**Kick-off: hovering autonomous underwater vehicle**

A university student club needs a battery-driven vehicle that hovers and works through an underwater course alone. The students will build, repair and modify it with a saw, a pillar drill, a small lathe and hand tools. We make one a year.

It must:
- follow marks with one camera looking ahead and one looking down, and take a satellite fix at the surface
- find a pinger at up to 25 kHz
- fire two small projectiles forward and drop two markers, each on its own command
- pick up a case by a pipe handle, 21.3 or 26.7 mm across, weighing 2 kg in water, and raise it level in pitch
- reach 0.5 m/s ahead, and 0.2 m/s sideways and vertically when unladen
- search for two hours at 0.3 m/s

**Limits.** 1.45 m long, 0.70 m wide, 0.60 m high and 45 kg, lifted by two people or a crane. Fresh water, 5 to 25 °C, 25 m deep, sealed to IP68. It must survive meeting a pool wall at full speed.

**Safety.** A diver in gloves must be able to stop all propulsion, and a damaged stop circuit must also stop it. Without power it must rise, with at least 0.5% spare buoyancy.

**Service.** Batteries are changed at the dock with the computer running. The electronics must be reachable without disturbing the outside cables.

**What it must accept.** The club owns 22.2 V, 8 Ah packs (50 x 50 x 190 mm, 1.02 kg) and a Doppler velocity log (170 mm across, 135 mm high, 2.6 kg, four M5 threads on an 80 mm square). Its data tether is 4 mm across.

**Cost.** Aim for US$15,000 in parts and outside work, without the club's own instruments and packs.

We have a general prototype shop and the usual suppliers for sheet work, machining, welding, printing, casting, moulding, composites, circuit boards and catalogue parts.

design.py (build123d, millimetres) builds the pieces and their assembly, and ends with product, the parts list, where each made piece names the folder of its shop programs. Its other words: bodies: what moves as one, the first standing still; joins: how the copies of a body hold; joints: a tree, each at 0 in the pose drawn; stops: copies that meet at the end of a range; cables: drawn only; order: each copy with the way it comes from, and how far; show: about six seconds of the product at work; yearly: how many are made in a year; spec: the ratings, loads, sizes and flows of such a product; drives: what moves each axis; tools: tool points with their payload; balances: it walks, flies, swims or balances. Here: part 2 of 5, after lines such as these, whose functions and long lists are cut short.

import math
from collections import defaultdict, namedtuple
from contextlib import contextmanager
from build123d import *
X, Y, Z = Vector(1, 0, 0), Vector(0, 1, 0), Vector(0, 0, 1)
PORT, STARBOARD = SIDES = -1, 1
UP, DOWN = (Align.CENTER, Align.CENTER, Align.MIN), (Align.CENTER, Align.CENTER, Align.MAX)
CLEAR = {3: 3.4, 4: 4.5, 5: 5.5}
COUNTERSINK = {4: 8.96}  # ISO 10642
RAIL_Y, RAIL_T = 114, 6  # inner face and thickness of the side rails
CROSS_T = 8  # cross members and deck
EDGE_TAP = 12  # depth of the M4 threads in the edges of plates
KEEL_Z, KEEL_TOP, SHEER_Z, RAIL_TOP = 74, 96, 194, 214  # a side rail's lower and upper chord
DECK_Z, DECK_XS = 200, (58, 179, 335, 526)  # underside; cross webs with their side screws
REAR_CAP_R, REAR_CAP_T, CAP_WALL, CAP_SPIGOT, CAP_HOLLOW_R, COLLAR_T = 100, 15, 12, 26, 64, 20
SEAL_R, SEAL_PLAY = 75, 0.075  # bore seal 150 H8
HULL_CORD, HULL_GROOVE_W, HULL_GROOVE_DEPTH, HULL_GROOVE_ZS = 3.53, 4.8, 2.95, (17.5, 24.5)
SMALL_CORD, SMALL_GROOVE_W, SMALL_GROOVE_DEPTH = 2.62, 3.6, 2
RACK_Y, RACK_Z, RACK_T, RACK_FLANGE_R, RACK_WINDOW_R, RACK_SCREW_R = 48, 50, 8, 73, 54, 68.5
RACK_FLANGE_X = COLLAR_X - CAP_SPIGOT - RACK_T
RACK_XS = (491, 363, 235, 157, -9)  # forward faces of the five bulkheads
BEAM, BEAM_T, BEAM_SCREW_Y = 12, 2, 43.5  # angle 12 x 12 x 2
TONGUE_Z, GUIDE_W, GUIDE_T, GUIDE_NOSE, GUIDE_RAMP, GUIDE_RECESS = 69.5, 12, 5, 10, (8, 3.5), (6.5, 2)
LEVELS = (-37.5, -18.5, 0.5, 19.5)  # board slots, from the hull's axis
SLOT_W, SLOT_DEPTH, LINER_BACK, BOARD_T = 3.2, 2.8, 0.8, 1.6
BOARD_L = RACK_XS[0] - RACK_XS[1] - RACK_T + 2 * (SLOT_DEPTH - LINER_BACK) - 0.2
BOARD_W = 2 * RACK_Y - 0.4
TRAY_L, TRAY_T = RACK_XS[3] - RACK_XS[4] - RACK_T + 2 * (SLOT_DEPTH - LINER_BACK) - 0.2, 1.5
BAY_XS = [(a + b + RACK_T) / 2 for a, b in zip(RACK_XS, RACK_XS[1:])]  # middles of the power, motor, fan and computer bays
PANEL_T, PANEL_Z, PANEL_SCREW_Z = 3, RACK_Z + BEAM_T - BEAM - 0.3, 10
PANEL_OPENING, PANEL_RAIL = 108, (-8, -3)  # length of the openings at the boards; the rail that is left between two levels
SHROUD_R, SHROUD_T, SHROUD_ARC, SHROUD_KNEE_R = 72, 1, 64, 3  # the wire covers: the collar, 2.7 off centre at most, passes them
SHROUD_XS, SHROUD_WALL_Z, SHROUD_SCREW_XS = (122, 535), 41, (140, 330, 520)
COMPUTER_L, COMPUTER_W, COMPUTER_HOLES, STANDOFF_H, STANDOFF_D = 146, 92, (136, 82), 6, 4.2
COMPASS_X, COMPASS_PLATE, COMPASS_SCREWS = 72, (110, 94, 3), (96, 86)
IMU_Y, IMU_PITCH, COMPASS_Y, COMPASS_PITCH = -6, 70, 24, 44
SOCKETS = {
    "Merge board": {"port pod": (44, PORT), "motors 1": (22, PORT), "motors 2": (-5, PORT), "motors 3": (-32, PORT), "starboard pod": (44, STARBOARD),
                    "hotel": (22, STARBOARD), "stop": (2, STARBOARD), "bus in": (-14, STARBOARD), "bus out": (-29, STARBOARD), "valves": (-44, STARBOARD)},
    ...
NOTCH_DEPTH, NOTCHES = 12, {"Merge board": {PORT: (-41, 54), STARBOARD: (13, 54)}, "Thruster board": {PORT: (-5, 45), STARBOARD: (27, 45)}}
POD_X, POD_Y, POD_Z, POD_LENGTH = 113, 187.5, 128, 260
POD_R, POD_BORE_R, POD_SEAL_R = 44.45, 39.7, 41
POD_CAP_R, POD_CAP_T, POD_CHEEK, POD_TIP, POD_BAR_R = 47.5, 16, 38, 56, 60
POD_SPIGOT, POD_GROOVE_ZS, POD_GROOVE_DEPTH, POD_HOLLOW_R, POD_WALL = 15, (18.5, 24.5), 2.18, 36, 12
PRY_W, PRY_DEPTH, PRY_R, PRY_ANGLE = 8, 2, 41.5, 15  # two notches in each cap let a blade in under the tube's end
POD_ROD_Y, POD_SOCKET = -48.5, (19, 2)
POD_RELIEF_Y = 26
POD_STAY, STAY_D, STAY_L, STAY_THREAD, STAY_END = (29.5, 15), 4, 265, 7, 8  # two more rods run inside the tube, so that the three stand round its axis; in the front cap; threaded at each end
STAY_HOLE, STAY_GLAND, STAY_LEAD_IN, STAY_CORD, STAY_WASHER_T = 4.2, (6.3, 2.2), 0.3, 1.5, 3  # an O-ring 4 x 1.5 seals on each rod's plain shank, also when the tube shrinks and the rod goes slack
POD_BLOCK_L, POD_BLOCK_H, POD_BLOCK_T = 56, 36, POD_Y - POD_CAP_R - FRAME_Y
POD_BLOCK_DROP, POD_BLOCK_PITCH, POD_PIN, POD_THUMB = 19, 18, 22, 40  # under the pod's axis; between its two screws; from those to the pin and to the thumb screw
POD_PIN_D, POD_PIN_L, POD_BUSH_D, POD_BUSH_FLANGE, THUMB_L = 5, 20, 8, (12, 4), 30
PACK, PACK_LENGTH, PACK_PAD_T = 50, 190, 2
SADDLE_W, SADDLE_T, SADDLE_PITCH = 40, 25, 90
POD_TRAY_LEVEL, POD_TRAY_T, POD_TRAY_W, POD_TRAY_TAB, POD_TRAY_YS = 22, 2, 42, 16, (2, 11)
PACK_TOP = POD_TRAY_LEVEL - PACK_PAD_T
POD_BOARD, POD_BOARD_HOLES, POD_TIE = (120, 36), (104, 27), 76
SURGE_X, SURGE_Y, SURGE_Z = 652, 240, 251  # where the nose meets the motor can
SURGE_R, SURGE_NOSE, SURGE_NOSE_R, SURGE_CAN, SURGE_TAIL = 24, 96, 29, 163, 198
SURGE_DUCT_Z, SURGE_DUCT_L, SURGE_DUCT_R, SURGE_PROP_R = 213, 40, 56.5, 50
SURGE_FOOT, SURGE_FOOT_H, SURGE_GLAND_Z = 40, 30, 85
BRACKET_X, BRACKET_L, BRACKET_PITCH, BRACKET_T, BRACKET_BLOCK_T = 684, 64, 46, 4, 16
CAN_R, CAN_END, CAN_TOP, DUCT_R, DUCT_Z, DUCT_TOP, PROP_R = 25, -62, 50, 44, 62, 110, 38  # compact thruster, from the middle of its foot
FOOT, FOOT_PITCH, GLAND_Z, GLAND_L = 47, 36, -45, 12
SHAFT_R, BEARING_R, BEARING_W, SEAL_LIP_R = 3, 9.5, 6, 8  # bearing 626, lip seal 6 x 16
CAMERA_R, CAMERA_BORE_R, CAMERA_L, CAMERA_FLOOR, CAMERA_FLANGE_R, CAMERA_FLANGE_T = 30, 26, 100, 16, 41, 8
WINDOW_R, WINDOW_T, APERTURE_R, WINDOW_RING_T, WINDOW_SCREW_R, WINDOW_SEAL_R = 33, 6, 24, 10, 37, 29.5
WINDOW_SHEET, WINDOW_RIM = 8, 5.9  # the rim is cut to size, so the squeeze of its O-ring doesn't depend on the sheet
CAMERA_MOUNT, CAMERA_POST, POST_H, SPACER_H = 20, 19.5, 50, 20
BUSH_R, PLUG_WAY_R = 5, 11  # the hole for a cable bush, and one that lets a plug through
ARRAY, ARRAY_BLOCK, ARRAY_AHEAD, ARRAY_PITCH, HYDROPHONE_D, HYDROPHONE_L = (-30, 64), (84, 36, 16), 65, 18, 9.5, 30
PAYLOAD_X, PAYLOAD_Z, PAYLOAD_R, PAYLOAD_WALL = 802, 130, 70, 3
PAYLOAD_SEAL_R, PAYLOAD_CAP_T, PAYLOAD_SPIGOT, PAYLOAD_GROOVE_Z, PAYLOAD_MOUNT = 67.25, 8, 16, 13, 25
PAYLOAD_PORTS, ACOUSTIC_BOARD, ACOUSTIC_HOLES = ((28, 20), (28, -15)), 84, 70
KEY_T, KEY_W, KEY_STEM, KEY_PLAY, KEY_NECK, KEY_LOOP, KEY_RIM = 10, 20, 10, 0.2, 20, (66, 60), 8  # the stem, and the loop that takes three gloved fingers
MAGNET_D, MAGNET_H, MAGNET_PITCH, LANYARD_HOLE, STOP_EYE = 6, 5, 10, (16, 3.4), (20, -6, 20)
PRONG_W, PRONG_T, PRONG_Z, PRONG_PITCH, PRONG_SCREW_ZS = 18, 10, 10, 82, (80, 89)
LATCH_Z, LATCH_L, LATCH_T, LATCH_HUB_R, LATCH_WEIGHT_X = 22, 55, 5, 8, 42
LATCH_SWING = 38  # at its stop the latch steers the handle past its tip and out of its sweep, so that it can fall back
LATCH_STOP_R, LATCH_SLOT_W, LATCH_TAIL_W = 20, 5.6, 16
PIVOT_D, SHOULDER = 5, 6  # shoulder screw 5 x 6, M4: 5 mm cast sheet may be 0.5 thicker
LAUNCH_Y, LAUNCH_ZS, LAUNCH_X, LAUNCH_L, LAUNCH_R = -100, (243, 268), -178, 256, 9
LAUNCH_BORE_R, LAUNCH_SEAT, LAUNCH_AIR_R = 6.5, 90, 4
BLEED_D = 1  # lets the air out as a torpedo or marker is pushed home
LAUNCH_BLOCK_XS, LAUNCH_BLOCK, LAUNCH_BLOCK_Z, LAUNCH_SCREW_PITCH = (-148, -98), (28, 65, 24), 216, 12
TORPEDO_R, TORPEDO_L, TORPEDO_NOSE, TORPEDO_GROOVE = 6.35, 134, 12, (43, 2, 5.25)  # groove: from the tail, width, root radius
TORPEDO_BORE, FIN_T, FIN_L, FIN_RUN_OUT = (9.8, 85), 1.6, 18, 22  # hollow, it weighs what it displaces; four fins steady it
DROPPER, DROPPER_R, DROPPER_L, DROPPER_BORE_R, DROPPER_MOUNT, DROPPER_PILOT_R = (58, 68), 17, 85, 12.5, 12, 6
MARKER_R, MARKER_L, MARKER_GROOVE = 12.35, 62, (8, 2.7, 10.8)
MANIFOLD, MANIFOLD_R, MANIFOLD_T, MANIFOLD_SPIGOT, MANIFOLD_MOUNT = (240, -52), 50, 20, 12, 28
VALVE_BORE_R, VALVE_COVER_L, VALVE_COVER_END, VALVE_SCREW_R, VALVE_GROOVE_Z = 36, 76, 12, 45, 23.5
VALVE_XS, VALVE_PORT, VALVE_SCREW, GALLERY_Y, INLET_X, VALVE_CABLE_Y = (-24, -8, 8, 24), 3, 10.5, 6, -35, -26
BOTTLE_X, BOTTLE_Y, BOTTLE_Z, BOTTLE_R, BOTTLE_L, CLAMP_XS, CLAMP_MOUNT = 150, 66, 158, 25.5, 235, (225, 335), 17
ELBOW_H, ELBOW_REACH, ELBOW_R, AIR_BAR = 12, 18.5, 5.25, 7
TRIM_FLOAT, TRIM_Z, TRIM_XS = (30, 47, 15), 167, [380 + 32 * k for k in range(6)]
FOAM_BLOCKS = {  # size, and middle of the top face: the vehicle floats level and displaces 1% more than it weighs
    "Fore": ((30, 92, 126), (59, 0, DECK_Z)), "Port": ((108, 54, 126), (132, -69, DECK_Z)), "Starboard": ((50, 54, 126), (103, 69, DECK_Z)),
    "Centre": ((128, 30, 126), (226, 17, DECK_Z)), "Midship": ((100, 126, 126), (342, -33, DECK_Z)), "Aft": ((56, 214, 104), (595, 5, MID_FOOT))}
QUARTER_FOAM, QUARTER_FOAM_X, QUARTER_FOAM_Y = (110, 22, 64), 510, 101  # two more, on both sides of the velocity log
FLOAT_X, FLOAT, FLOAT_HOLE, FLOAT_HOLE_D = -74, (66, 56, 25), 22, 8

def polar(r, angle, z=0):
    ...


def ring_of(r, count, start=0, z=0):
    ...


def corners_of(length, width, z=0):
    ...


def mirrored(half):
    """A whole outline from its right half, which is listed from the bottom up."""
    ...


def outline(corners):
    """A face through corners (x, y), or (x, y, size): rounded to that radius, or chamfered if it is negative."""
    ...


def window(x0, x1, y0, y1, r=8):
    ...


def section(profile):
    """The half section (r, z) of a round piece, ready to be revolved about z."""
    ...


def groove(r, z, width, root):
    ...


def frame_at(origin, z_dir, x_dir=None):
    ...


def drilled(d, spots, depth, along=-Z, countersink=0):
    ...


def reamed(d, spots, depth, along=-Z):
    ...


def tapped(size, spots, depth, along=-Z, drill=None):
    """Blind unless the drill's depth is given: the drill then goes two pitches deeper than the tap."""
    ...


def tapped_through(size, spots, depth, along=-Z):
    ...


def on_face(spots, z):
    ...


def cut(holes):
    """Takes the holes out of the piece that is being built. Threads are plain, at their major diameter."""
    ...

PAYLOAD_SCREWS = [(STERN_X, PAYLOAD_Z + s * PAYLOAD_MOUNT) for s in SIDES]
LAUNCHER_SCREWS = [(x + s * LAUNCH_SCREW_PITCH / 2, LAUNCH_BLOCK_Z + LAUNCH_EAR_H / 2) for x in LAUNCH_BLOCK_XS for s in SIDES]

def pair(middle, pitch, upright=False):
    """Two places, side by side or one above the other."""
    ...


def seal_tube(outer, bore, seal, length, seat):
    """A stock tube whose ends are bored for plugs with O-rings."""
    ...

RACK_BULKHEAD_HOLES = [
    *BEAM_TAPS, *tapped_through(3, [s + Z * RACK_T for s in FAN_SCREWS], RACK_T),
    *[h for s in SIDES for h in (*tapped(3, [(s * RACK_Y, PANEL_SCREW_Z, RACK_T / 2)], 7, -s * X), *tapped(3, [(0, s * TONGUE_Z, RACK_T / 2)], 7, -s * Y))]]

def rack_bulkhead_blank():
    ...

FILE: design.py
def make_rack_bulkhead():
    with BuildPart() as bulkhead:
        add(rack_bulkhead_blank())
        with Locations(*[(0, level, z) for level in LEVELS for z in (0, RACK_T)]):
            Box(2 * RACK_Y, SLOT_W, 2 * SLOT_DEPTH, mode=Mode.SUBTRACT)
        cut(RACK_BULKHEAD_HOLES)
    return bulkhead.part


RACK_STATIONS = [x + RACK_T / 2 for x in RACK_XS]
BEAM_ENDS = (RACK_XS[-1], RACK_FLANGE_X + RACK_T)
BEAM_GAUGE = RACK_Y + BEAM_T - BEAM_SCREW_Y
COMPASS_GAUGE = RACK_Y + BEAM_T - COMPASS_SCREWS[1] / 2
BEAM_HOLES = [h for across, into in ((Y, Z), (Z, Y)) for h in (  # both legs alike, so that one beam fits all four corners
    *drilled(CLEAR[3], [X * x + across * BEAM_GAUGE for x in (*RACK_STATIONS, RACK_FLANGE_X + RACK_T / 2)], BEAM_T, into),
    *drilled(CLEAR[3], [X * (COMPASS_X + s * COMPASS_SCREWS[0] / 2) + across * COMPASS_GAUGE for s in SIDES], BEAM_T, into),
    *tapped_through(3, [X * x + across * BEAM_GAUGE for x in SHROUD_SCREW_XS], BEAM_T, into))]


def make_rack_beam():
    with BuildPart() as beam:
        with BuildSketch(Plane.YZ.offset(BEAM_ENDS[0])):
            add(outline([(0, 0), (BEAM, 0), (BEAM, BEAM_T), (BEAM_T, BEAM_T), (BEAM_T, BEAM), (0, BEAM)]))
        extrude(amount=BEAM_ENDS[1] - BEAM_ENDS[0])
        cut(BEAM_HOLES)
    return beam.part


GUIDE_HOLES = drilled(CLEAR[3], [(x, 0, GUIDE_T) for x in RACK_STATIONS], GUIDE_T)


def hull_guide_outline():
    """From the side: its height is cut, and so doesn't depend on the sheet."""
    nose, tail = RACK_XS[-1] - GUIDE_NOSE, RACK_FLANGE_X - 8
    return outline([(nose, 0), (tail, 0), (tail, GUIDE_T, 2), (nose + GUIDE_RAMP[0], GUIDE_T, 6), (nose, GUIDE_T - GUIDE_RAMP[1])])


def make_hull_guide():
    """The hull's collar rides up its nose and along it as the tube slides over the rack, so the screws' heads are sunk."""
    with BuildPart() as guide:
        with BuildSketch(Plane.XZ):
            add(hull_guide_outline())
        extrude(amount=GUIDE_W / 2, both=True)
        with Locations(*[h.at for h in GUIDE_HOLES]):
            CounterBoreHole(CLEAR[3] / 2, GUIDE_RECESS[0] / 2, GUIDE_RECESS[1])
    return guide.part


PANEL_HOLES = drilled(CLEAR[3], [(x, PANEL_SCREW_Z, PANEL_T) for x in RACK_STATIONS], PANEL_T)


def make_retaining_panel():
    """Keeps the boards in their slots by their corners; its openings reach below the boards, and leave the sockets' mouths free."""
    low, high = PANEL_RAIL
    with BuildPart() as panel:
        with BuildSketch():
            add(window(RACK_XS[-1] - 2, RACK_XS[0] + RACK_T + 2, -PANEL_Z, PANEL_Z, 3))
            for x in BAY_XS[:2]:
                add([window(x - PANEL_OPENING / 2, x + PANEL_OPENING / 2, *zs, 3) for zs in ((-RACK_Z, low), (high, LEVELS[-1] + 12))], mode=Mode.SUBTRACT)
            add([window(x - half, x + half, -33, 30) for x, half in zip(BAY_XS[2:], (29, 72))], mode=Mode.SUBTRACT)
        extrude(amount=PANEL_T)
        cut(PANEL_HOLES)
    return panel.part


SHROUD_FOOT, SHROUD_SCREW_Z = RACK_Y + BEAM_T, RACK_Z + BEAM_T - BEAM_GAUGE
SHROUD_HOLES = drilled(CLEAR[3], [(SHROUD_FOOT + SHROUD_T, s * SHROUD_SCREW_Z, x - SHROUD_XS[0]) for x in SHROUD_SCREW_XS for s in SIDES], SHROUD_T, -X)


def shroud_face(inset):
    """The corners of a wire cover's outer face, or of one so far inside it, from its middle to the edge of a foot."""
    r, wall, half = SHROUD_R - inset, SHROUD_WALL_Z - inset, math.radians(SHROUD_ARC / 2)
    foot = SHROUD_FOOT + SHROUD_T - inset
    return [(r / math.cos(half), 0, r), ((r - wall * math.sin(half)) / math.cos(half), wall, SHROUD_KNEE_R - inset), (foot, wall, SHROUD_T + inset), (foot, RACK_Z)]


def make_wire_cover():
    """A clear hat section from beam to beam. The wires along the rack lie under it, where the hull's collar can't reach them."""
    outer, inner = [[*[(c[0], -c[1], *c[2:]) for c in reversed(half[1:])], *half] for half in (shroud_face(0), shroud_face(SHROUD_T))]
    with BuildPart() as cover:
        with BuildSketch():
            add(outline([*outer, *reversed(inner)]))
        extrude(amount=SHROUD_XS[1] - SHROUD_XS[0])
        cut(SHROUD_HOLES)
    return cover.part


def make_slot_liner():
    with BuildPart() as liner:
        Box(SLOT_DEPTH, 2 * RACK_Y - 1, SLOT_W, align=(Align.MIN, Align.CENTER, Align.CENTER))
        with Locations((LINER_BACK, 0)):
            Box(SLOT_DEPTH, 2 * RACK_Y, BOARD_T, align=(Align.MIN, Align.CENTER, Align.CENTER), mode=Mode.SUBTRACT)
    return liner.part


def bare_board(length, width, holes=(), notches=None):
    with BuildPart() as board:
        with BuildSketch():
            RectangleRounded(length, width, 2)
            for side, (start, end) in (notches or {}).items():
                with Locations(((start + end) / 2, side * width / 2)):
                    RectangleRounded(end - start, 2 * NOTCH_DEPTH, 1, mode=Mode.SUBTRACT)
            for spot in holes:
                with Locations(spot):
                    Circle(1.6, mode=Mode.SUBTRACT)
        extrude(amount=BOARD_T)
    return board.part


def socket_place(piece, name):
    """The middle of a socket's mouth, on its board."""
    x, side = SOCKETS[piece][name]
    start, end = NOTCHES.get(piece, {}).get(side, (0, 0))
    return x, side * (BOARD_W / 2 - NOTCH_DEPTH * (start < x < end))


def make_merge_board():
    return bare_board(BOARD_L, BOARD_W, notches=NOTCHES["Merge board"])


def make_distribution_board():
    return bare_board(BOARD_L, BOARD_W)


def make_serial_board():
    return bare_board(BOARD_L, BOARD_W)


def make_depth_board():
    return bare_board(BOARD_L, BOARD_W)


def make_thruster_board():
    return bare_board(BOARD_L, BOARD_W, notches=NOTCHES["Thruster board"])


def make_valve_board():
    return bare_board(BOARD_L, BOARD_W)


def make_pod_board():
    return bare_board(*POD_BOARD, corners_of(*POD_BOARD_HOLES))


def make_acoustics_board():
    return bare_board(ACOUSTIC_BOARD, ACOUSTIC_BOARD, corners_of(ACOUSTIC_HOLES, ACOUSTIC_HOLES))


COMPUTER_TRAY_HOLES = drilled(STANDOFF_D, corners_of(*COMPUTER_HOLES, TRAY_T), TRAY_T)


def make_computer_tray():
    with BuildPart() as tray:
        with BuildSketch():
            RectangleRounded(TRAY_L, BOARD_W, 2)
            with GridLocations(62, 0, 2, 1):
                RectangleRounded(52, 60, 8, mode=Mode.SUBTRACT)
        extrude(amount=TRAY_T)
        cut(COMPUTER_TRAY_HOLES)
    return tray.part


IMU_HOLES, COMPASS_HOLES = pair((0, IMU_Y), IMU_PITCH), pair((0, COMPASS_Y), COMPASS_PITCH)
COMPASS_PLATE_HOLES = [*drilled(CLEAR[3], corners_of(*COMPASS_SCREWS, COMPASS_PLATE[2]), COMPASS_PLATE[2]),
                       *tapped_through(3, on_face([*IMU_HOLES, *COMPASS_HOLES], COMPASS_PLATE[2]), COMPASS_PLATE[2])]


def make_compass_plate():
    with BuildPart() as plate:
        with BuildSketch():
            RectangleRounded(*COMPASS_PLATE[:2], 4)
            add(window(-26, 26, -38, -14), mode=Mode.SUBTRACT)
        extrude(amount=COMPASS_PLATE[2])
        cut(COMPASS_PLATE_HOLES)
    return plate.part


# ==== Battery pods

POD_TUBE = seal_tube(POD_R, POD_BORE_R, POD_SEAL_R, POD_LENGTH - 2 * POD_CAP_T, POD_SPIGOT + 1)


def make_pod_tube():
    with BuildPart() as tube:
        revolve(section(POD_TUBE), Axis.Z)
    return tube.part


POD_CAP_L = POD_CAP_T + POD_SPIGOT
POD_CAP = [(0, 0), (POD_BAR_R, 0), (POD_BAR_R, POD_CAP_T), (POD_SEAL_R - SEAL_PLAY, POD_CAP_T),
           *[c for z in POD_GROOVE_ZS for c in groove(POD_SEAL_R - SEAL_PLAY, z, SMALL_GROOVE_W, POD_SEAL_R - POD_GROOVE_DEPTH)],
           (POD_SEAL_R - SEAL_PLAY, POD_CAP_L, -0.8), (POD_HOLLOW_R, POD_CAP_L, -0.5), (POD_HOLLOW_R, POD_WALL), (0, POD_WALL)]
POD_CAP_OUTLINE = [(0, -POD_TIP, 20), (POD_CAP_R, -POD_CHEEK, 6), (POD_CAP_R, POD_CAP_R, POD_CAP_R), (-POD_CAP_R, POD_CAP_R, POD_CAP_R), (-POD_CAP_R, -POD_CHEEK, 6)]
POD_CHEEK_HOLES = [h for s in SIDES for h in tapped(4, on_face(pair((s * POD_CAP_R, -POD_BLOCK_DROP), POD_BLOCK_PITCH, True), POD_CAP_T / 2), EDGE_TAP, -s * X)]  # both cheeks: the port and the starboard pod share their caps
PRY_NOTCHES = [(polar(PRY_R + PRY_W / 2, a, POD_CAP_T), polar(POD_CAP_R + PRY_W, a, POD_CAP_T)) for a in (PRY_ANGLE, 180 - PRY_ANGLE)]  # the ends of their middle lines
POD_SOCKETS = pair((0, POD_SOCKET[1]), 2 * POD_SOCKET[0])
POD_STAYS = pair((0, POD_STAY[1]), 2 * POD_STAY[0])
POD_FRONT_CAP_HOLES = [*POD_CHEEK_HOLES, *drilled(CLEAR[4], [(0, POD_ROD_Y, POD_CAP_T)], POD_CAP_T), *tapped(4, on_face(POD_STAYS, POD_WALL), STAY_THREAD + 0.2)]
STAY_HOLES = drilled(STAY_HOLE, on_face(POD_STAYS, 0), POD_WALL, Z, STAY_GLAND[0] + 2 * STAY_LEAD_IN)
POD_REAR_CAP_HOLES = [*POD_CHEEK_HOLES, *tapped(4, [(0, POD_ROD_Y, POD_CAP_T)], 11), *tapped_through(12, on_face(POD_SOCKETS, 0), POD_WALL, Z),
                      *tapped_through(10, [(0, POD_RELIEF_Y, 0)], POD_WALL, Z), *tapped(3, [(0, y, POD_WALL) for y in POD_TRAY_YS], 7), *STAY_HOLES]


def pod_cap(holes):
    with BuildPart() as cap:
        revolve(section(POD_CAP), Axis.Z)
        with BuildSketch():
            add(outline(POD_CAP_OUTLINE))
        extrude(amount=POD_CAP_L, mode=Mode.INTERSECT)
        with BuildSketch(Plane.XY.offset(POD_CAP_T)):
            for inner, outer in PRY_NOTCHES:
                SlotCenterPoint((outer.X, outer.Y), (inner.X, inner.Y), PRY_W)
        extrude(amount=-PRY_DEPTH, mode=Mode.SUBTRACT)
        cut(holes)
    return cap.part


def make_pod_front_cap():
    return pod_cap(POD_FRONT_CAP_HOLES)


def make_pod_rear_cap():
    with BuildPart() as cap:
        add(pod_cap(POD_REAR_CAP_HOLES))
        with Locations(*POD_STAYS):
            Cylinder(STAY_GLAND[0] / 2, STAY_GLAND[1], align=UP, mode=Mode.SUBTRACT)
    return cap.part


POD_TRAY_L = (POD_LENGTH + PACK_LENGTH) / 2 - POD_WALL  # from the rear cap's floor to the pack's forward end
POD_TRAY_MIDDLE = POD_LENGTH / 2 - POD_WALL
POD_TRAY_DROP = POD_TRAY_LEVEL - POD_TRAY_YS[0] + 5
POD_TRAY_PLAN = [(POD_TRAY_NECK := POD_CAP_L - POD_WALL + 2, POD_TRAY_TAB / 2, 2), (POD_TRAY_NECK, POD_TRAY_W / 2, 3), (POD_TRAY_L, POD_TRAY_W / 2, 3)]
POD_TRAY_HOLES = [*drilled(STANDOFF_D, [c + X * POD_TRAY_MIDDLE for c in corners_of(*POD_BOARD_HOLES, POD_TRAY_T)], POD_TRAY_T),
                  *drilled(CLEAR[3], [(0, 0, y - POD_TRAY_LEVEL) for y in POD_TRAY_YS], POD_TRAY_T, X)]


def make_pod_tray():
    """Screwed to the rear cap by its bent tab; the pack is strapped under it and the board stands on it."""
    t, root = POD_TRAY_T, 2 * POD_TRAY_T + 1
    with BuildPart() as tray:
        with BuildSketch():
            half = [(root, POD_TRAY_TAB / 2), *POD_TRAY_PLAN]
            add(outline([*half, *[(c[0], -c[1], *c[2:]) for c in reversed(half)]]))
        extrude(amount=t)
        with BuildSketch(Plane.XZ):
            add(outline([(root, 0), (root, t), (0, t, 2 * t), (0, -POD_TRAY_DROP), (t, -POD_TRAY_DROP), (t, 0, t)]))
        extrude(amount=POD_TRAY_TAB / 2, both=True)
        cut(POD_TRAY_HOLES)
    return tray.part


def make_pack_pad():
    """Keeps the pack's pouch off the tray's metal."""
    with BuildPart() as pad:
        with BuildSketch():
            RectangleRounded(PACK_LENGTH, POD_TRAY_W, 3)
        extrude(amount=PACK_PAD_T)
    return pad.part


def make_pack_saddle():
    """Lies in the tube's bore and carries the pack, which is too heavy for the tray's tab."""
    with BuildPart() as saddle:
        with BuildSketch():
            Circle(POD_BORE_R - 0.2)
            with Locations((0, PACK_TOP - PACK)):
                Rectangle(SADDLE_W, POD_BORE_R, align=(Align.CENTER, Align.MAX), mode=Mode.INTERSECT)
        extrude(amount=SADDLE_T)
    return saddle.part


POD_BLOCK_HOLES = [*drilled(CLEAR[4], on_face(pair((0, 0), POD_BLOCK_PITCH, True), POD_BLOCK_T), POD_BLOCK_T, countersink=COUNTERSINK[4]),
                   *drilled(POD_PIN_D + 0.3, [(POD_PIN, 0, POD_BLOCK_T)], POD_BLOCK_T, countersink=POD_PIN_D + 2), *drilled(CLEAR[5], [(POD_THUMB, 0, POD_BLOCK_T)], POD_BLOCK_T)]


def make_pod_block():
    """Stays on the pod's cap. It is hung on a pin in the side rail, which carries it while the thumb screw is started."""
    with BuildPart() as block:
        with BuildSketch():
            add(window(-POD_CAP_T / 2, POD_BLOCK_L - POD_CAP_T / 2, -POD_BLOCK_H / 2, POD_BLOCK_H / 2, 4))
        extrude(amount=POD_BLOCK_T)
        cut(POD_BLOCK_HOLES)
    return block.part


# ==== Housings of the sensors

CAMERA_HOUSING = [(0, 0), (CAMERA_R, 0, -1), (CAMERA_R, CAMERA_L - CAMERA_FLANGE_T), (CAMERA_FLANGE_R, CAMERA_L - CAMERA_FLANGE_T, -0.5), (CAMERA_FLANGE_R, CAMERA_L, -0.5),
                  (CAMERA_BORE_R, CAMERA_L, -0.3), (CAMERA_BORE_R, CAMERA_FLOOR), (0, CAMERA_FLOOR)]
WINDOW_SCREWS = ring_of(WINDOW_SCREW_R, 6)
CAMERA_POSTS = ring_of(CAMERA_POST, 2, 90, CAMERA_FLOOR)
CAMERA_HOUSING_HOLES = [*tapped_through(3, [s + Z * CAMERA_L for s in WINDOW_SCREWS], CAMERA_FLANGE_T), *tapped(3, CAMERA_POSTS, 8),
                        *tapped(4, ring_of(CAMERA_MOUNT, 2), 10, Z), *tapped_through(10, [(0, 0, 0)], CAMERA_FLOOR, Z)]


def make_camera_housing():
    with BuildPart() as housing:
        revolve(section(CAMERA_HOUSING), Axis.Z)
        with BuildSketch(Plane.XY.offset(CAMERA_L)):
            Circle(WINDOW_SEAL_R + SMALL_GROOVE_W / 2)
            Circle(WINDOW_SEAL_R - SMALL_GROOVE_W / 2, mode=Mode.SUBTRACT)
        extrude(amount=-SMALL_GROOVE_DEPTH, mode=Mode.SUBTRACT)
        cut(CAMERA_HOUSING_HOLES)
    return housing.part


WINDOW_BOSS_R = APERTURE_R - 0.5


def make_camera_window():
    with BuildPart() as pane:
        Cylinder(WINDOW_R, WINDOW_RIM, align=UP)
        Cylinder(WINDOW_BOSS_R, WINDOW_SHEET, align=UP)
    return pane.part


WINDOW_RING = [(WINDOW_R + 0.3, 0, -0.3), (CAMERA_FLANGE_R, 0, -0.5), (CAMERA_FLANGE_R, WINDOW_RING_T, -0.8), (APERTURE_R, WINDOW_RING_T, -3), (APERTURE_R, WINDOW_T), (WINDOW_R + 0.3, WINDOW_T)]
WINDOW_RING_HOLES = drilled(CLEAR[3], [s + Z * WINDOW_RING_T for s in WINDOW_SCREWS], WINDOW_RING_T)


def make_window_ring():
    with BuildPart() as ring:
        revolve(section(WINDOW_RING), Axis.Z)
        cut(WINDOW_RING_HOLES)
    return ring.part


ARRAY_SPOTS = [c + X * ARRAY_AHEAD for c in corners_of(ARRAY_PITCH, ARRAY_PITCH, ARRAY_BLOCK[2])]
ARRAY_HOLES = [*drilled(HYDROPHONE_D + 0.2, ARRAY_SPOTS, ARRAY_BLOCK[2]), *tapped(4, on_face(pair((0, 0), ARRAY_PITCH, True), ARRAY_BLOCK[2] / 2), 10, X)]


def make_hydrophone_block():
    """Holds the four hydrophones less than half a wave of the pinger apart."""
    length, width, height = ARRAY_BLOCK
    with BuildPart() as block:
        with BuildSketch():
            add(outline([(0, -width / 2, 2), (length, -width / 2, 8), (length, width / 2, 8), (0, width / 2, 2)]))
        extrude(amount=height)
        cut(ARRAY_HOLES)
    return block.part


PAYLOAD_TUBE = seal_tube(PAYLOAD_R, PAYLOAD_R - PAYLOAD_WALL, PAYLOAD_SEAL_R, 2 * (RAIL_Y - PAYLOAD_CAP_T) - SPACER_H, PAYLOAD_SPIGOT + 1)


def make_payload_tube():
    """Between its plastic caps it touches no other metal, so that no current flows through the water."""
    with BuildPart() as tube:
        revolve(section(PAYLOAD_TUBE), Axis.Z)
    return tube.part


PAYLOAD_CAP_L = PAYLOAD_CAP_T + PAYLOAD_SPIGOT
PAYLOAD_CAP = [(0, 0), (PAYLOAD_R, 0, -1.5), (PAYLOAD_R, PAYLOAD_CAP_T), (PAYLOAD_SEAL_R - 0.1, PAYLOAD_CAP_T),
               *groove(PAYLOAD_SEAL_R - 0.1, PAYLOAD_GROOVE_Z, HULL_GROOVE_W, PAYLOAD_SEAL_R - HULL_GROOVE_DEPTH), (PAYLOAD_SEAL_R - 0.1, PAYLOAD_CAP_L, -1), (0, PAYLOAD_CAP_L)]
ACOUSTIC_POSTS = corners_of(ACOUSTIC_HOLES, ACOUSTIC_HOLES, PAYLOAD_CAP_L)
PAYLOAD_BLANK_CAP_HOLES = tapped(4, [(x - PAYLOAD_X, z - PAYLOAD_Z, 0) for x, z in PAYLOAD_SCREWS], 16, Z)
PAYLOAD_CABLE_CAP_HOLES = [*PAYLOAD_BLANK_CAP_HOLES, *tapped(12, on_face(PAYLOAD_PORTS, 0), CAP_WALL + 3, Z, drill=PAYLOAD_CAP_L), *tapped(3, ACOUSTIC_POSTS, 8)]


def payload_cap(holes):
    with BuildPart() as cap:
        revolve(section(PAYLOAD_CAP), Axis.Z)
        cut(holes)
    return cap.part


def make_payload_blank_cap():
    return payload_cap(PAYLOAD_BLANK_CAP_HOLES)


def make_payload_cable_cap():
    return payload_cap(PAYLOAD_CABLE_CAP_HOLES)


KEY_MAGNETS = [Vector(s * MAGNET_PITCH / 2, 0, KEY_T / 2) for s in SIDES]
STOP_KEY_HOLES = [*drilled(MAGNET_D + 0.1, KEY_MAGNETS, MAGNET_H, Y), *drilled(LANYARD_HOLE[1], [(0, LANYARD_HOLE[0], KEY_T)], KEY_T)]


def make_stop_key():
    """A red loop that trails aft. A diver hooks it with a hand or a pole, and as it leaves its socket the thrusters and the valves are cut."""
    half, end, shoulder = KEY_LOOP[0] / 2, KEY_NECK + KEY_LOOP[1], KEY_NECK + KEY_LOOP[1] / 3
    with BuildPart() as key:
        with BuildSketch():
            add(outline(mirrored([(KEY_W / 2, 0, -1), (KEY_W / 2, KEY_NECK - 3, 8), (half, shoulder, 16), (half, end, 18)])))
            add(outline(mirrored([(0, KEY_NECK, 12), (half - KEY_RIM, shoulder + 3, 8), (half - KEY_RIM, end - KEY_RIM, 10)])), mode=Mode.SUBTRACT)
        extrude(amount=KEY_T)
        cut(STOP_KEY_HOLES)
    return key.part


# ==== Task tools

PRONG_HOLES = tapped_through(4, [(0, z, PRONG_T) for z in (*PRONG_SCREW_ZS, LATCH_Z, LATCH_Z + LATCH_STOP_R)], PRONG_T)


def make_prong():
    """Its point turns a handle aside, into the gap on one side or the other."""
    with BuildPart() as prong:
        with BuildSketch():
            add(outline(mirrored([(0, PRONG_Z, 1), (PRONG_W / 2, PRONG_Z + PRONG_W / 2, 6), (PRONG_W / 2, KEEL_TOP, 2)])))
        extrude(amount=PRONG_T)
        cut(PRONG_HOLES)
    return prong.part


LATCH_HOLES = [*drilled(PIVOT_D + 0.1, [(0, 0, LATCH_T)], LATCH_T), *drilled(CLEAR[4], [(-LATCH_WEIGHT_X, 0, LATCH_T)], LATCH_T)]


def make_latch():
    """A handle pushes it up on its way in; it falls back and keeps the handle. The ends of its slot are its stops."""
    slack = math.degrees((LATCH_SLOT_W - PIVOT_D) / 2 / LATCH_STOP_R)
    arc = Edge.make_circle(LATCH_STOP_R, start_angle=90 + slack, end_angle=90 + LATCH_SWING - slack)
    with BuildPart() as latch:
        with BuildSketch():
            Circle(LATCH_HUB_R)
            add(outline([(0, 0.5 - LATCH_HUB_R), (0, LATCH_HUB_R - 0.5), (-LATCH_L, 4.5, 4), (-LATCH_L, -4.5, 4)]))
            SlotArc(arc, LATCH_TAIL_W)
            for end in (arc @ 0, arc @ 1):
                SlotCenterPoint(end / 2, end, LATCH_TAIL_W - 1)
            SlotArc(arc, LATCH_SLOT_W, mode=Mode.SUBTRACT)
        extrude(amount=LATCH_T)
        cut(LATCH_HOLES)
    return latch.part


LAUNCH_TUBE = [(LAUNCH_BORE_R, 0, -0.6), (LAUNCH_R, 0, -0.5), (LAUNCH_R, LAUNCH_L, -0.5), (LAUNCH_AIR_R, LAUNCH_L), (LAUNCH_AIR_R, LAUNCH_SEAT), (LAUNCH_BORE_R, LAUNCH_SEAT)]
LAUNCH_TUBE_HOLES = [*tapped(10, [(0, 0, LAUNCH_L)], 13), *drilled(BLEED_D, [(LAUNCH_R, 0, LAUNCH_SEAT + 20)], LAUNCH_R - LAUNCH_AIR_R + 0.5, -X)]


def make_launch_tube():
    with BuildPart() as tube:
        revolve(section(LAUNCH_TUBE), Axis.Z)
        cut(LAUNCH_TUBE_HOLES)
    return tube.part


LAUNCH_BORES = [(RAIL_Y + LAUNCH_Y, z - LAUNCH_BLOCK_Z) for z in LAUNCH_ZS]
LAUNCH_WALL = LAUNCH_BLOCK[0] - RAIL_Y - LAUNCH_Y - LAUNCH_R

LAUNCHER_BLOCK_HOLES = [
    *reamed(2 * LAUNCH_R + 0.1, on_face(LAUNCH_BORES, LAUNCH_BLOCK[2]), LAUNCH_BLOCK[2]),
    *tapped(4, [(0, LAUNCHER_SCREWS[0][1] - LAUNCH_BLOCK_Z, (LAUNCH_BLOCK[2] + s * LAUNCH_SCREW_PITCH) / 2) for s in SIDES], EDGE_TAP, X),
    *tapped_through(4, [(LAUNCH_BLOCK[0], v, LAUNCH_BLOCK[2] / 2) for _, v in LAUNCH_BORES], LAUNCH_WALL + 1, -X)]


def make_launcher_block():
    width, height, thickness = LAUNCH_BLOCK
    with BuildPart() as block:
        with BuildSketch():
            add(outline([(0, 0, 2), (width, 0, 6), (width, height, 8), (0, height, 8)]))
        extrude(amount=thickness)
        cut(LAUNCHER_BLOCK_HOLES)
    return block.part


NOSE_PIN_R, NOSE_PIN_L = 5, 7
TORPEDO = [(0, 0), (TORPEDO_R, 0, -0.8), *groove(TORPEDO_R, *TORPEDO_GROOVE), (TORPEDO_R, TORPEDO_L), (0, TORPEDO_L)]
TORPEDO_HOLES = [*drilled(TORPEDO_BORE[0], [(0, 0, TORPEDO_L)], TORPEDO_BORE[1]), *reamed(2 * NOSE_PIN_R, [(0, 0, TORPEDO_L)], NOSE_PIN_L + 2)]
FIN_FLANK = [(FIN_T / 2, 0), (FIN_T / 2, FIN_L), (TORPEDO_R, FIN_L + FIN_RUN_OUT)]  # the wall of each of the four flutes between the fins


def make_torpedo():
    with BuildPart() as torpedo:
        revolve(section(TORPEDO), Axis.Z)
        flute = Solid.extrude(Pos(0, FIN_T / 2) * section([*FIN_FLANK, (TORPEDO_R, 0)]), Y * TORPEDO_R)
        with PolarLocations(0, 4):
            add(flute, mode=Mode.SUBTRACT)
        cut(TORPEDO_HOLES)
    return torpedo.part


TORPEDO_TIP = [(0, -NOSE_PIN_L), (NOSE_PIN_R + 0.04, -NOSE_PIN_L, -0.6), (NOSE_PIN_R + 0.04, 0), (TORPEDO_R, 0), (TORPEDO_R, TORPEDO_NOSE, 5.5), (0, TORPEDO_NOSE)]  # its pin is knurled at the end, and seals behind that


def make_torpedo_nose():
    with BuildPart() as nose:
        revolve(section(TORPEDO_TIP), Axis.Z)
    return nose.part


DROPPER_TUBE = [(0, -CROSS_T), (DROPPER_PILOT_R, -CROSS_T, -0.5), (DROPPER_PILOT_R, 0),  # the pilot brings the air port up through the deck
                (DROPPER_R, 0, -0.8), (DROPPER_R, DROPPER_L, -0.8), (DROPPER_BORE_R, DROPPER_L, -1), (DROPPER_BORE_R, DROPPER_L - MARKER_L), (0, DROPPER_L - MARKER_L)]
DROPPER_HOLES = [*tapped(4, ring_of(DROPPER_MOUNT, 2), 14, Z), *tapped(5, [(0, 0, -CROSS_T)], 8, Z, drill=CROSS_T + DROPPER_L - MARKER_L),
                 *drilled(BLEED_D, [(0, DROPPER_R, DROPPER_L - MARKER_L + 4)], DROPPER_R - DROPPER_BORE_R + 0.5, -Y)]


def make_dropper():
    with BuildPart() as dropper:
        revolve(section(DROPPER_TUBE), Axis.Z)
        cut(DROPPER_HOLES)
    return dropper.part


MARKER = [(0, 0), (MARKER_R, 0, -1), *groove(MARKER_R, *MARKER_GROOVE), (MARKER_R, MARKER_L, 9), (0, MARKER_L)]


def make_marker():
    with BuildPart() as marker:
        revolve(section(MARKER), Axis.Z)
    return marker.part


MANIFOLD_L = MANIFOLD_T + MANIFOLD_SPIGOT
MANIFOLD_BODY = [(0, 0), (MANIFOLD_R, 0, -1), (MANIFOLD_R, MANIFOLD_T), (VALVE_BORE_R - 0.1, MANIFOLD_T),
                 *groove(VALVE_BORE_R - 0.1, VALVE_GROOVE_Z, SMALL_GROOVE_W, VALVE_BORE_R - SMALL_GROOVE_DEPTH), (VALVE_BORE_R - 0.1, MANIFOLD_L, -0.8), (0, MANIFOLD_L)]
GALLERY_MOUTH = Vector(-math.sqrt(MANIFOLD_R**2 - GALLERY_Y**2) - 0.4, GALLERY_Y, MANIFOLD_T / 2 + 1)
VALVE_COVER_SCREWS = ring_of(VALVE_SCREW_R, 6, 30)
MANIFOLD_HOLES = [
    *tapped(10, [GALLERY_MOUTH], 13, X, drill=VALVE_XS[-1] + 3 - GALLERY_MOUTH.X),  # supply gallery; its plug is set with thread sealant
    *tapped(5, [(INLET_X, GALLERY_Y, 0)], 7, Z, drill=GALLERY_MOUTH.Z),
    *drilled(2.5, [(x, VALVE_PORT, MANIFOLD_L) for x in VALVE_XS], MANIFOLD_L - GALLERY_MOUTH.Z),  # from the gallery to the valves
    *tapped(5, [(x, -VALVE_PORT, 0) for x in VALVE_XS], 6, Z),
    *drilled(2.5, [(x, -VALVE_PORT, MANIFOLD_L) for x in VALVE_XS], MANIFOLD_L - 7),  # from the valves to the outlets
    *tapped(3, [(x, s * VALVE_SCREW, MANIFOLD_L) for x in VALVE_XS for s in SIDES], 9),
    *tapped(10, [(0, VALVE_CABLE_Y, 0)], 24, Z, drill=MANIFOLD_L),
    *tapped(4, corners_of(2 * MANIFOLD_MOUNT, 2 * MANIFOLD_MOUNT), 14, Z),
    *tapped(4, [s + Z * MANIFOLD_T for s in VALVE_COVER_SCREWS], 14)]


def make_manifold():
    with BuildPart() as manifold:
        revolve(section(MANIFOLD_BODY), Axis.Z)
        cut(MANIFOLD_HOLES)
    return manifold.part


VALVE_COVER = [(VALVE_BORE_R, 0, -1), (MANIFOLD_R, 0, -0.5), (MANIFOLD_R, 8, -0.5), (VALVE_BORE_R + 5, 8), (VALVE_BORE_R + 5, VALVE_COVER_L, -2), (0, VALVE_COVER_L),
               (0, VALVE_COVER_L - VALVE_COVER_END), (VALVE_BORE_R, VALVE_COVER_L - VALVE_COVER_END, 3)]
VALVE_COVER_HOLES = [*drilled(CLEAR[4], VALVE_COVER_SCREWS, 8, Z), *tapped_through(10, [(0, 0, VALVE_COVER_L)], VALVE_COVER_END)]


def make_valve_cover():
    with BuildPart() as cover:
        revolve(section(VALVE_COVER), Axis.Z)
        cut(VALVE_COVER_HOLES)
    return cover.part


CLAMP_TOP, CLAMP_EAR, CLAMP_SLIT, CLAMP_SCREW_Z = DECK_Z - BOTTLE_Z, 13, 6, -39
CLAMP_HOLES = [*tapped(4, on_face(pair((0, CLAMP_TOP), 2 * CLAMP_MOUNT), CROSS_T / 2), 10, -Y),
               *drilled(CLEAR[4], [(CLAMP_EAR, CLAMP_SCREW_Z, CROSS_T / 2)], CLAMP_EAR - CLAMP_SLIT / 2, -X),
               *tapped_through(4, [(-CLAMP_EAR, CLAMP_SCREW_Z, CROSS_T / 2)], CLAMP_EAR - CLAMP_SLIT / 2, X)]


def make_bottle_clamp():
    with BuildPart() as clamp:
        with BuildSketch():
            Circle(BOTTLE_R + 6)
            add([window(-CLAMP_MOUNT - 6, CLAMP_MOUNT + 6, 0, CLAMP_TOP, 2), window(-CLAMP_EAR, CLAMP_EAR, CLAMP_SCREW_Z - 7, 0, 3)])
            Circle(BOTTLE_R, mode=Mode.SUBTRACT)
            Rectangle(CLAMP_SLIT, 2 * BOTTLE_R, align=(Align.CENTER, Align.MAX), mode=Mode.SUBTRACT)
        extrude(amount=CROSS_T)
        cut(CLAMP_HOLES)
    return clamp.part


# ==== Trim

TRIM_FLOAT_HOLES = drilled(CLEAR[4], [(0, 0, TRIM_FLOAT[2])], TRIM_FLOAT[2])


def make_trim_float():
    """Six of them lift the port side, which carries the launcher and the grabber."""
    with BuildPart() as block:
        with BuildSketch():
            RectangleRounded(*TRIM_FLOAT[:2], 4)
        extrude(amount=TRIM_FLOAT[2])
        cut(TRIM_FLOAT_HOLES)
    return block.part


FLOAT_HOLES = drilled(FLOAT_HOLE_D, [(0, -FLOAT_HOLE, FLOAT[2])], FLOAT[2])


def make_bow_float():
    length, depth, thickness = FLOAT
    with BuildPart() as block:
        with BuildSketch():
            add(window(-length / 2, length / 2, -depth, 0, 6))
        extrude(amount=thickness)
        cut(FLOAT_HOLES)
    return block.part


def foam_block(name):
    with BuildPart() as block:
        Box(*FOAM_BLOCKS[name][0], align=DOWN)
    return block.part


def make_fore_foam_block():
    return foam_block("Fore")


def make_port_foam_block():
    return foam_block("Port")


def make_starboard_foam_block():
    return foam_block("Starboard")


def make_centre_foam_block():
    return foam_block("Centre")


def make_midship_foam_block():
    return foam_block("Midship")


def make_aft_foam_block():
    return foam_block("Aft")


def make_quarter_foam_block():
    with BuildPart() as block:
        Box(*QUARTER_FOAM, align=DOWN)
    return block.part


# ==== Bought thrusters. The foot is toward -x, the propeller toward +z

def blades(count, hub_r, tip_r, z, chord, pitch, hand=1):
    """Twisted blades of one pitch, widest near the tip as in a duct."""
    with BuildPart() as blade:
        for r, width in ((hub_r - 3, 0.42), (0.6 * tip_r, 0.8), (tip_r + 1, 1)):
            lean = math.atan(pitch / (2 * math.pi * r))
            half = width * chord / 2
            with BuildSketch(Plane((r, 0, z), (0, math.cos(lean), hand * math.sin(lean)), (1, 0, 0))):
                with BuildLine():
                    ThreePointArc((-half, 0), (0, 1.2), (half, 0))
                    ThreePointArc((half, 0), (0, -1.2), (-half, 0))
                make_face()
        loft()
        with Locations(Location((0, 0, z), (0, 0, 180))):
            Cylinder(tip_r, 2 * chord, mode=Mode.INTERSECT)
    return [blade.part.rotate(Axis.Z, 360 * (k + 0.5) / count) for k in range(count)]


def struts(shape, angles):
    strut = Solid.extrude(Pos(0, -1.5) * section(shape), Y * 3)
    return [strut.rotate(Axis.Z, a) for a in angles]


def gland(z, r, way):
    return [Solid.make_cylinder(6, GLAND_L - 2, Plane((way * (r - 2), 0, z), z_dir=X * way)), Solid.make_cylinder(4.5, GLAND_L, Plane((way * r, 0, z), z_dir=X * way))]


def stator_profile(bore_r, start, length):
    """End bell with its bearing seat, brush ring and field magnets."""
    return [(BEARING_R, start), (bore_r, start), (bore_r, start + 24 + length), (bore_r - 4.5, start + 24 + length), (bore_r - 4.5, start + 24), (bore_r - 2, start + 24),
            (bore_r - 2, start + 17), (7.1, start + 17), (7.1, start + 11), (bore_r - 2, start + 11), (bore_r - 2, start + BEARING_W), (BEARING_R, start + BEARING_W)]


def armature_profile(bore_r, start, length, end):
    """Shaft, commutator and wound stack."""
    r, shaft = bore_r - 5, SHAFT_R - 0.02
    return [(0, start), (shaft, start), (shaft, start + BEARING_W + 0.1), (4.2, start + BEARING_W + 0.1), (4.2, start + 9), (7, start + 9), (7, start + 19), (r, start + 19, -4),
            (r, start + 29 + length, -4), (shaft, start + 29 + length), (shaft, end), (0, end)]


def sleeve(inner, outer, length):
    with BuildPart() as ring:
        Cylinder(outer, length, align=UP)
        Cylinder(inner, length, align=UP, mode=Mode.SUBTRACT)
    return ring.part


def revolved(profile):
    with BuildPart() as piece:
        revolve(section(profile), Axis.Z)
    return piece.part


SURGE_MOTOR, SURGE_BEARING_ZS, SURGE_SEAL_Z = (SURGE_R - 3, 14, 85), (14, 176), SURGE_TAIL - BEARING_W
SURGE_PROP_Z = SURGE_DUCT_Z + SURGE_DUCT_L / 2 + 2
SURGE_FOOT_HOLES = [h for s in SIDES for h in tapped(4, [(7 - SURGE_FOOT, s * SURGE_FOOT_H / 2, BRACKET_X - SURGE_X + u * BRACKET_PITCH / 2) for u in SIDES], 10, -s * Y)]


def make_surge_housing():
    bore, seat, z0, z1 = SURGE_MOTOR[0], SURGE_BEARING_ZS[1], SURGE_DUCT_Z, SURGE_DUCT_Z + SURGE_DUCT_L
    with BuildPart() as housing:
        with Locations((-SURGE_FOOT / 2, 0, BRACKET_X - SURGE_X)):
            Box(SURGE_FOOT, SURGE_FOOT_H, BRACKET_L - 4)
        revolve(section([(0, 0), (SURGE_R, 0), (SURGE_R, SURGE_CAN, 30), (12, SURGE_TAIL), (0, SURGE_TAIL)]), Axis.Z)
        add(struts([(21, SURGE_CAN - 4), (SURGE_DUCT_R - 1.5, z0 + 1), (SURGE_DUCT_R - 3.5, z0 + 7), (17, SURGE_CAN + 8)], (0, 120, 240)))
        revolve(section([(SURGE_DUCT_R - 4, z0, 1.5), (SURGE_DUCT_R, z0, 1.5), (SURGE_DUCT_R, z0 + 18, 80), (SURGE_DUCT_R - 2, z1, 0.8), (SURGE_DUCT_R - 4.5, z1, 0.8), (SURGE_DUCT_R - 4.5, z0 + 8)]), Axis.Z)
        add(gland(SURGE_GLAND_Z, SURGE_R, -1))
        revolve(section([(0, 0), (bore, 0), (bore, 145), (BEARING_R, 165), (BEARING_R, seat + BEARING_W), (5, seat + BEARING_W), (5, SURGE_SEAL_Z),
                         (SEAL_LIP_R, SURGE_SEAL_Z), (SEAL_LIP_R, SURGE_TAIL), (0, SURGE_TAIL)]), Axis.Z, mode=Mode.SUBTRACT)
        cut(SURGE_FOOT_HOLES)
    return housing.part


def make_surge_nose():
    bore = SURGE_MOTOR[0]
    return revolved([(0, -SURGE_NOSE), (11, -SURGE_NOSE, 13), (SURGE_NOSE_R, -58, 140), (SURGE_NOSE_R, 0, 4), (bore, 0), (bore, 12), (bore - 3, 12), (bore - 3, -4),
                     (SURGE_NOSE_R - 3, -8), (SURGE_NOSE_R - 3, -45), (9, 6 - SURGE_NOSE), (0, 4 - SURGE_NOSE)])


def make_surge_stator():
    return revolved(stator_profile(*SURGE_MOTOR))


def make_surge_armature():
    return revolved(armature_profile(*SURGE_MOTOR, SURGE_PROP_Z + 6))


def surge_propeller(hand):
    with BuildPart() as propeller:
        revolve(section([(SHAFT_R, SURGE_TAIL + 1), (11, SURGE_TAIL + 1), (11, SURGE_PROP_Z + 9, 12), (4, SURGE_PROP_Z + 20, 3), (0, SURGE_PROP_Z + 20), (0, SURGE_PROP_Z + 6), (SHAFT_R, SURGE_PROP_Z + 6)]), Axis.Z)
        add(blades(3, 11, SURGE_PROP_R, SURGE_PROP_Z, 46, 65, hand))
    return propeller.part


def make_port_surge_propeller():
    return surge_propeller(1)


def make_starboard_surge_propeller():
    return surge_propeller(-1)


COMPACT_MOTOR, COMPACT_BEARING_ZS, COMPACT_SEAL_Z = (CAN_R - 3, CAN_END + 8, 50), (CAN_END + 8, 40), DUCT_Z - BEARING_W
PROP_Z, PROP_TOP = 88, 100
FOOT_HOLES = tapped(4, [(-FOOT, 0, s * FOOT_PITCH / 2) for s in SIDES], 10, X)
STRUT_ANGLES, DUCT_SCREW_Z, DUCT_SCREW_HEAD = (45, 135, 225, 315), 95, (6, 2)
DUCT_SCREWS = [(polar(DUCT_R - 1.5, a, DUCT_SCREW_Z), polar(1, a)) for a in STRUT_ANGLES]  # seats, and the ways in which the heads face


def make_thruster_housing():
    bore, seat = COMPACT_MOTOR[0], COMPACT_BEARING_ZS[1]
    with BuildPart() as housing:
        with BuildSketch(Plane.YZ):
            RectangleRounded(22, FOOT_PITCH + 14, 6)
        extrude(amount=-FOOT)
        revolve(section([(0, CAN_END), (CAN_R, CAN_END, 6), (CAN_R, CAN_TOP - 4, 12), (12, DUCT_Z), (0, DUCT_Z)]), Axis.Z)
        add(struts([(20, CAN_TOP - 12), (DUCT_R - 1.5, DUCT_Z + 1), (DUCT_R - 3, DUCT_Z + 8), (15, CAN_TOP + 4)], STRUT_ANGLES))
        revolve(section([(DUCT_R - 4, DUCT_Z, 1.5), (DUCT_R, DUCT_Z, 1.5), (DUCT_R, DUCT_Z + 20, 80), (DUCT_R - 1.5, DUCT_TOP, 0.8), (PROP_R + 1.5, DUCT_TOP, 0.8), (PROP_R + 1.5, DUCT_Z + 9)]), Axis.Z)
        add(gland(GLAND_Z, CAN_R, 1))
        revolve(section([(0, CAN_END + 6), (bore, CAN_END + 6), (bore, 30), (BEARING_R, seat - 2), (BEARING_R, seat + BEARING_W), (5, seat + BEARING_W), (5, COMPACT_SEAL_Z),
                         (SEAL_LIP_R, COMPACT_SEAL_Z), (SEAL_LIP_R, DUCT_Z), (0, DUCT_Z)]), Axis.Z, mode=Mode.SUBTRACT)
        cut(FOOT_HOLES)
        for seat, out in DUCT_SCREWS:
            cut([*drilled(DUCT_SCREW_HEAD[0], [seat], 2, out), *drilled(3, [seat], 2, -out)])
    return housing.part


def make_duct_screw():
    d, h = DUCT_SCREW_HEAD
    with BuildPart() as screw:
        revolve(section([(0, -2), (1.5, -2), (1.5, 0), (d / 2, 0), (d / 2, h, 1.2), (0, h)]), Axis.Z)
        with Locations((0, 0, h)):
            Box(d, 0.8, 1, align=DOWN, mode=Mode.SUBTRACT)
    return screw.part


def make_gland_nut():
    with BuildPart() as nut:
        revolve(section([(6, 2), (6.8, 2), (6.8, GLAND_L, 2), (4.5, GLAND_L), (4.5, GLAND_L - 4), (6, GLAND_L - 4)]), Axis.Z)
        add(hexagon(14, 2, 5))
        Cylinder(6, GLAND_L - 4, align=UP, mode=Mode.SUBTRACT)
    return nut.part


def make_thruster_stator():
    return revolved(stator_profile(*COMPACT_MOTOR))


def make_thruster_armature():
    return revolved(armature_profile(*COMPACT_MOTOR, PROP_TOP + 5))


def make_thruster_propeller():
    with BuildPart() as propeller:
        revolve(section([(SHAFT_R, DUCT_Z + 1), (12, DUCT_Z + 1), (12, PROP_TOP), (SHAFT_R, PROP_TOP)]), Axis.Z)
        add(blades(2, 12, PROP_R, PROP_Z, 42, 50))
    return propeller.part


def make_propeller_nut():
    return revolved([(SHAFT_R, PROP_TOP), (12, PROP_TOP), (12, PROP_TOP + 8, 5), (0, PROP_TOP + 8), (0, PROP_TOP + 5), (SHAFT_R, PROP_TOP + 5)])


def make_shaft_bearing():
    return sleeve(SHAFT_R, BEARING_R, BEARING_W)


def make_shaft_seal():
    """Drawn free: its lip is smaller than the shaft, and its rim larger than its seat."""
    lip, rim = SHAFT_R - 0.6, SEAL_LIP_R + 0.1
    return revolved([(lip, 0), (rim, 0), (rim, BEARING_W), (6.5, BEARING_W), (6.5, 2), (4.5, 2), (4.5, BEARING_W - 1), (lip, BEARING_W - 1)])


# ==== Other bought units, each with its mounting face on z = 0

def hexagon(across_flats, start, height):
    return Solid.extrude(Pos(0, 0, start) * outline([(c.X, c.Y) for c in ring_of(across_flats / math.sqrt(3), 6, 30)]), Z * height)


def fitting(thread, length, across_flats, hex_h, body, bore=0):
    """A threaded stud, a hexagon, and over it a round body, given as the corners of its outside."""
    with BuildPart() as piece:
        revolve(section([(bore, -length), (thread / 2, -length, -0.6), (thread / 2, 0), (body[0][0], 0), *body, (bore, body[-1][1])]), Axis.Z)
        add(hexagon(across_flats, 0, hex_h))
        if bore:
            Cylinder(bore, 4 * hex_h, mode=Mode.SUBTRACT)
    return piece.part


CONNECTOR_HEX, CONNECTOR_BARREL, PLUG_L, POD_PLUG_L, PENETRATOR_H, PENETRATOR_THREAD = 6, 14, 46, 88, 20, 20


# No plug goes into a connector of another kind: contacts, and the thread of the barrel
# A sensor connector has contacts of their own for 5, 12 and 24 V, so a sensor in its neighbour's place comes to no harm.
CONNECTOR_KINDS = {"Power": (2, 14), "Charge": (12, 14), "Motor": (2, 10), "Stop": (4, 10), "Valve": (5, 10), "Sensor": (6, 10), "Data": (8, 10)}


def make_connector(kind):
    contacts, barrel = CONNECTOR_KINDS[kind]
    top, ring = CONNECTOR_HEX + CONNECTOR_BARREL, barrel / 2 - 1.6
    d = round(min(ring - 1.5, 2.8 * ring / contacts), 1)
    with BuildPart() as connector:
        add(fitting(12, CAP_WALL, 17, CONNECTOR_HEX, [(barrel / 2, top, -0.8)]))
        cut(drilled(d, ring_of(ring - d / 2, contacts, z=top), 8))
    return connector.part


def plug(barrel, sleeve_r, tail):
    """Keyed plug, moulded on its cable; its sleeve screws onto the connector's barrel."""
    return revolved([(barrel / 2, 0), (sleeve_r, 0, -0.8), *tail, (0, tail[-1][1]), (0, CONNECTOR_BARREL), (barrel / 2, CONNECTOR_BARREL)])


def make_plug(kind):
    barrel = CONNECTOR_KINDS[kind][1]
    r = barrel / 2 + 2
    return plug(barrel, r, [(r, 22, -1), (r - 1.5, 22), (r - 1.5, 32), (r - 2.5, PLUG_L)])


def make_dummy_plug():
    return plug(CONNECTOR_KINDS["Charge"][1], 10, [(10, 20, -1.5), (6.5, 20), (5, 78), (7, 80), (7, 88, 2)])


def make_pod_plug():
    return plug(CONNECTOR_KINDS["Power"][1], 10, [(10, 60, -1), (8, 60), (6.5, POD_PLUG_L)])


def make_pod_plug_sleeve():
    return revolved([(10, 24), (14, 24, -1), (14, 48, 4), (10.5, 56), (10, 56)])


def make_penetrator():
    return fitting(10, PENETRATOR_THREAD, 14, 6, [(6, 14), (4.5, PENETRATOR_H)])


def make_cable_bush():
    with BuildPart() as bush:
        revolve(section([(3, -CROSS_T), (BUSH_R - 0.05, -CROSS_T, -0.5), (BUSH_R - 0.05, 0), (BUSH_R + 1.5, 0), (BUSH_R + 1.5, 1.5, 0.6), (3, 1.5, 0.6)]), Axis.Z)
        Box(0.5, 2 * BUSH_R, 3 * CROSS_T, align=(Align.CENTER, Align.MIN, Align.CENTER), mode=Mode.SUBTRACT)  # slit, to go over its cable
    return bush.part


def make_pressure_sensor():
    with BuildPart() as sensor:
        add(fitting(12, CAP_WALL, 17, 8, [(8, 30, -1)]))
        with Locations((0, 0, 30)):
            Hole(2, 8)
    return sensor.part


def make_temperature_probe():
    return fitting(12, CAP_WALL, 17, 6, [(2.5, 38, 2)])


def make_vent_plug():
    with BuildPart() as vent:
        revolve(section([(0, -10), (5, -10, -0.6), (5, 0), (10, 0), (10, 4, -1), (0, 4)]), Axis.Z)
        add(hexagon(8, 0.5, 4), mode=Mode.SUBTRACT)
    return vent.part


def make_relief_valve():
    """Lets the gas of a failing cell out of its pod, and the air of a weeping valve out of the valve box."""
    return fitting(10, POD_WALL, 14, 5, [(6.5, 12, -1)])


def make_breech_fitting():
    return fitting(10, 10, 14, 6, [(6, 18, -1), (4, 18), (4, 21)], bore=2)


def make_elbow():
    with BuildPart() as elbow:
        add(fitting(5, 4, 8, 4, [(3.8, 4.1), (ELBOW_R, 4.1), (ELBOW_R, ELBOW_H + ELBOW_R, 3)]))
        with Locations(frame_at((0, 0, ELBOW_H), X)):
            Cylinder(ELBOW_R - 0.25, ELBOW_REACH, align=UP)
            Cylinder(2, ELBOW_REACH, align=UP, mode=Mode.SUBTRACT)
        with Locations((0, 0, ELBOW_H)):
            Cylinder(1.25, ELBOW_H + 4, align=DOWN, mode=Mode.SUBTRACT)
    return elbow.part


VALVE_BASE, VALVE_H = 12, 40


def make_valve():
    with BuildPart() as valve:
        Box(15, 28, VALVE_BASE, align=UP)
        Box(15, 14, VALVE_H, align=UP)
        cut([*drilled(3.2, ring_of(VALVE_SCREW, 2, 90), VALVE_BASE, Z), *drilled(2.5, ring_of(VALVE_PORT, 2, 90), 5, Z)])
    return valve.part


BOTTLE_OUTLET = (12, 30)  # along the bottle, and out from its axis
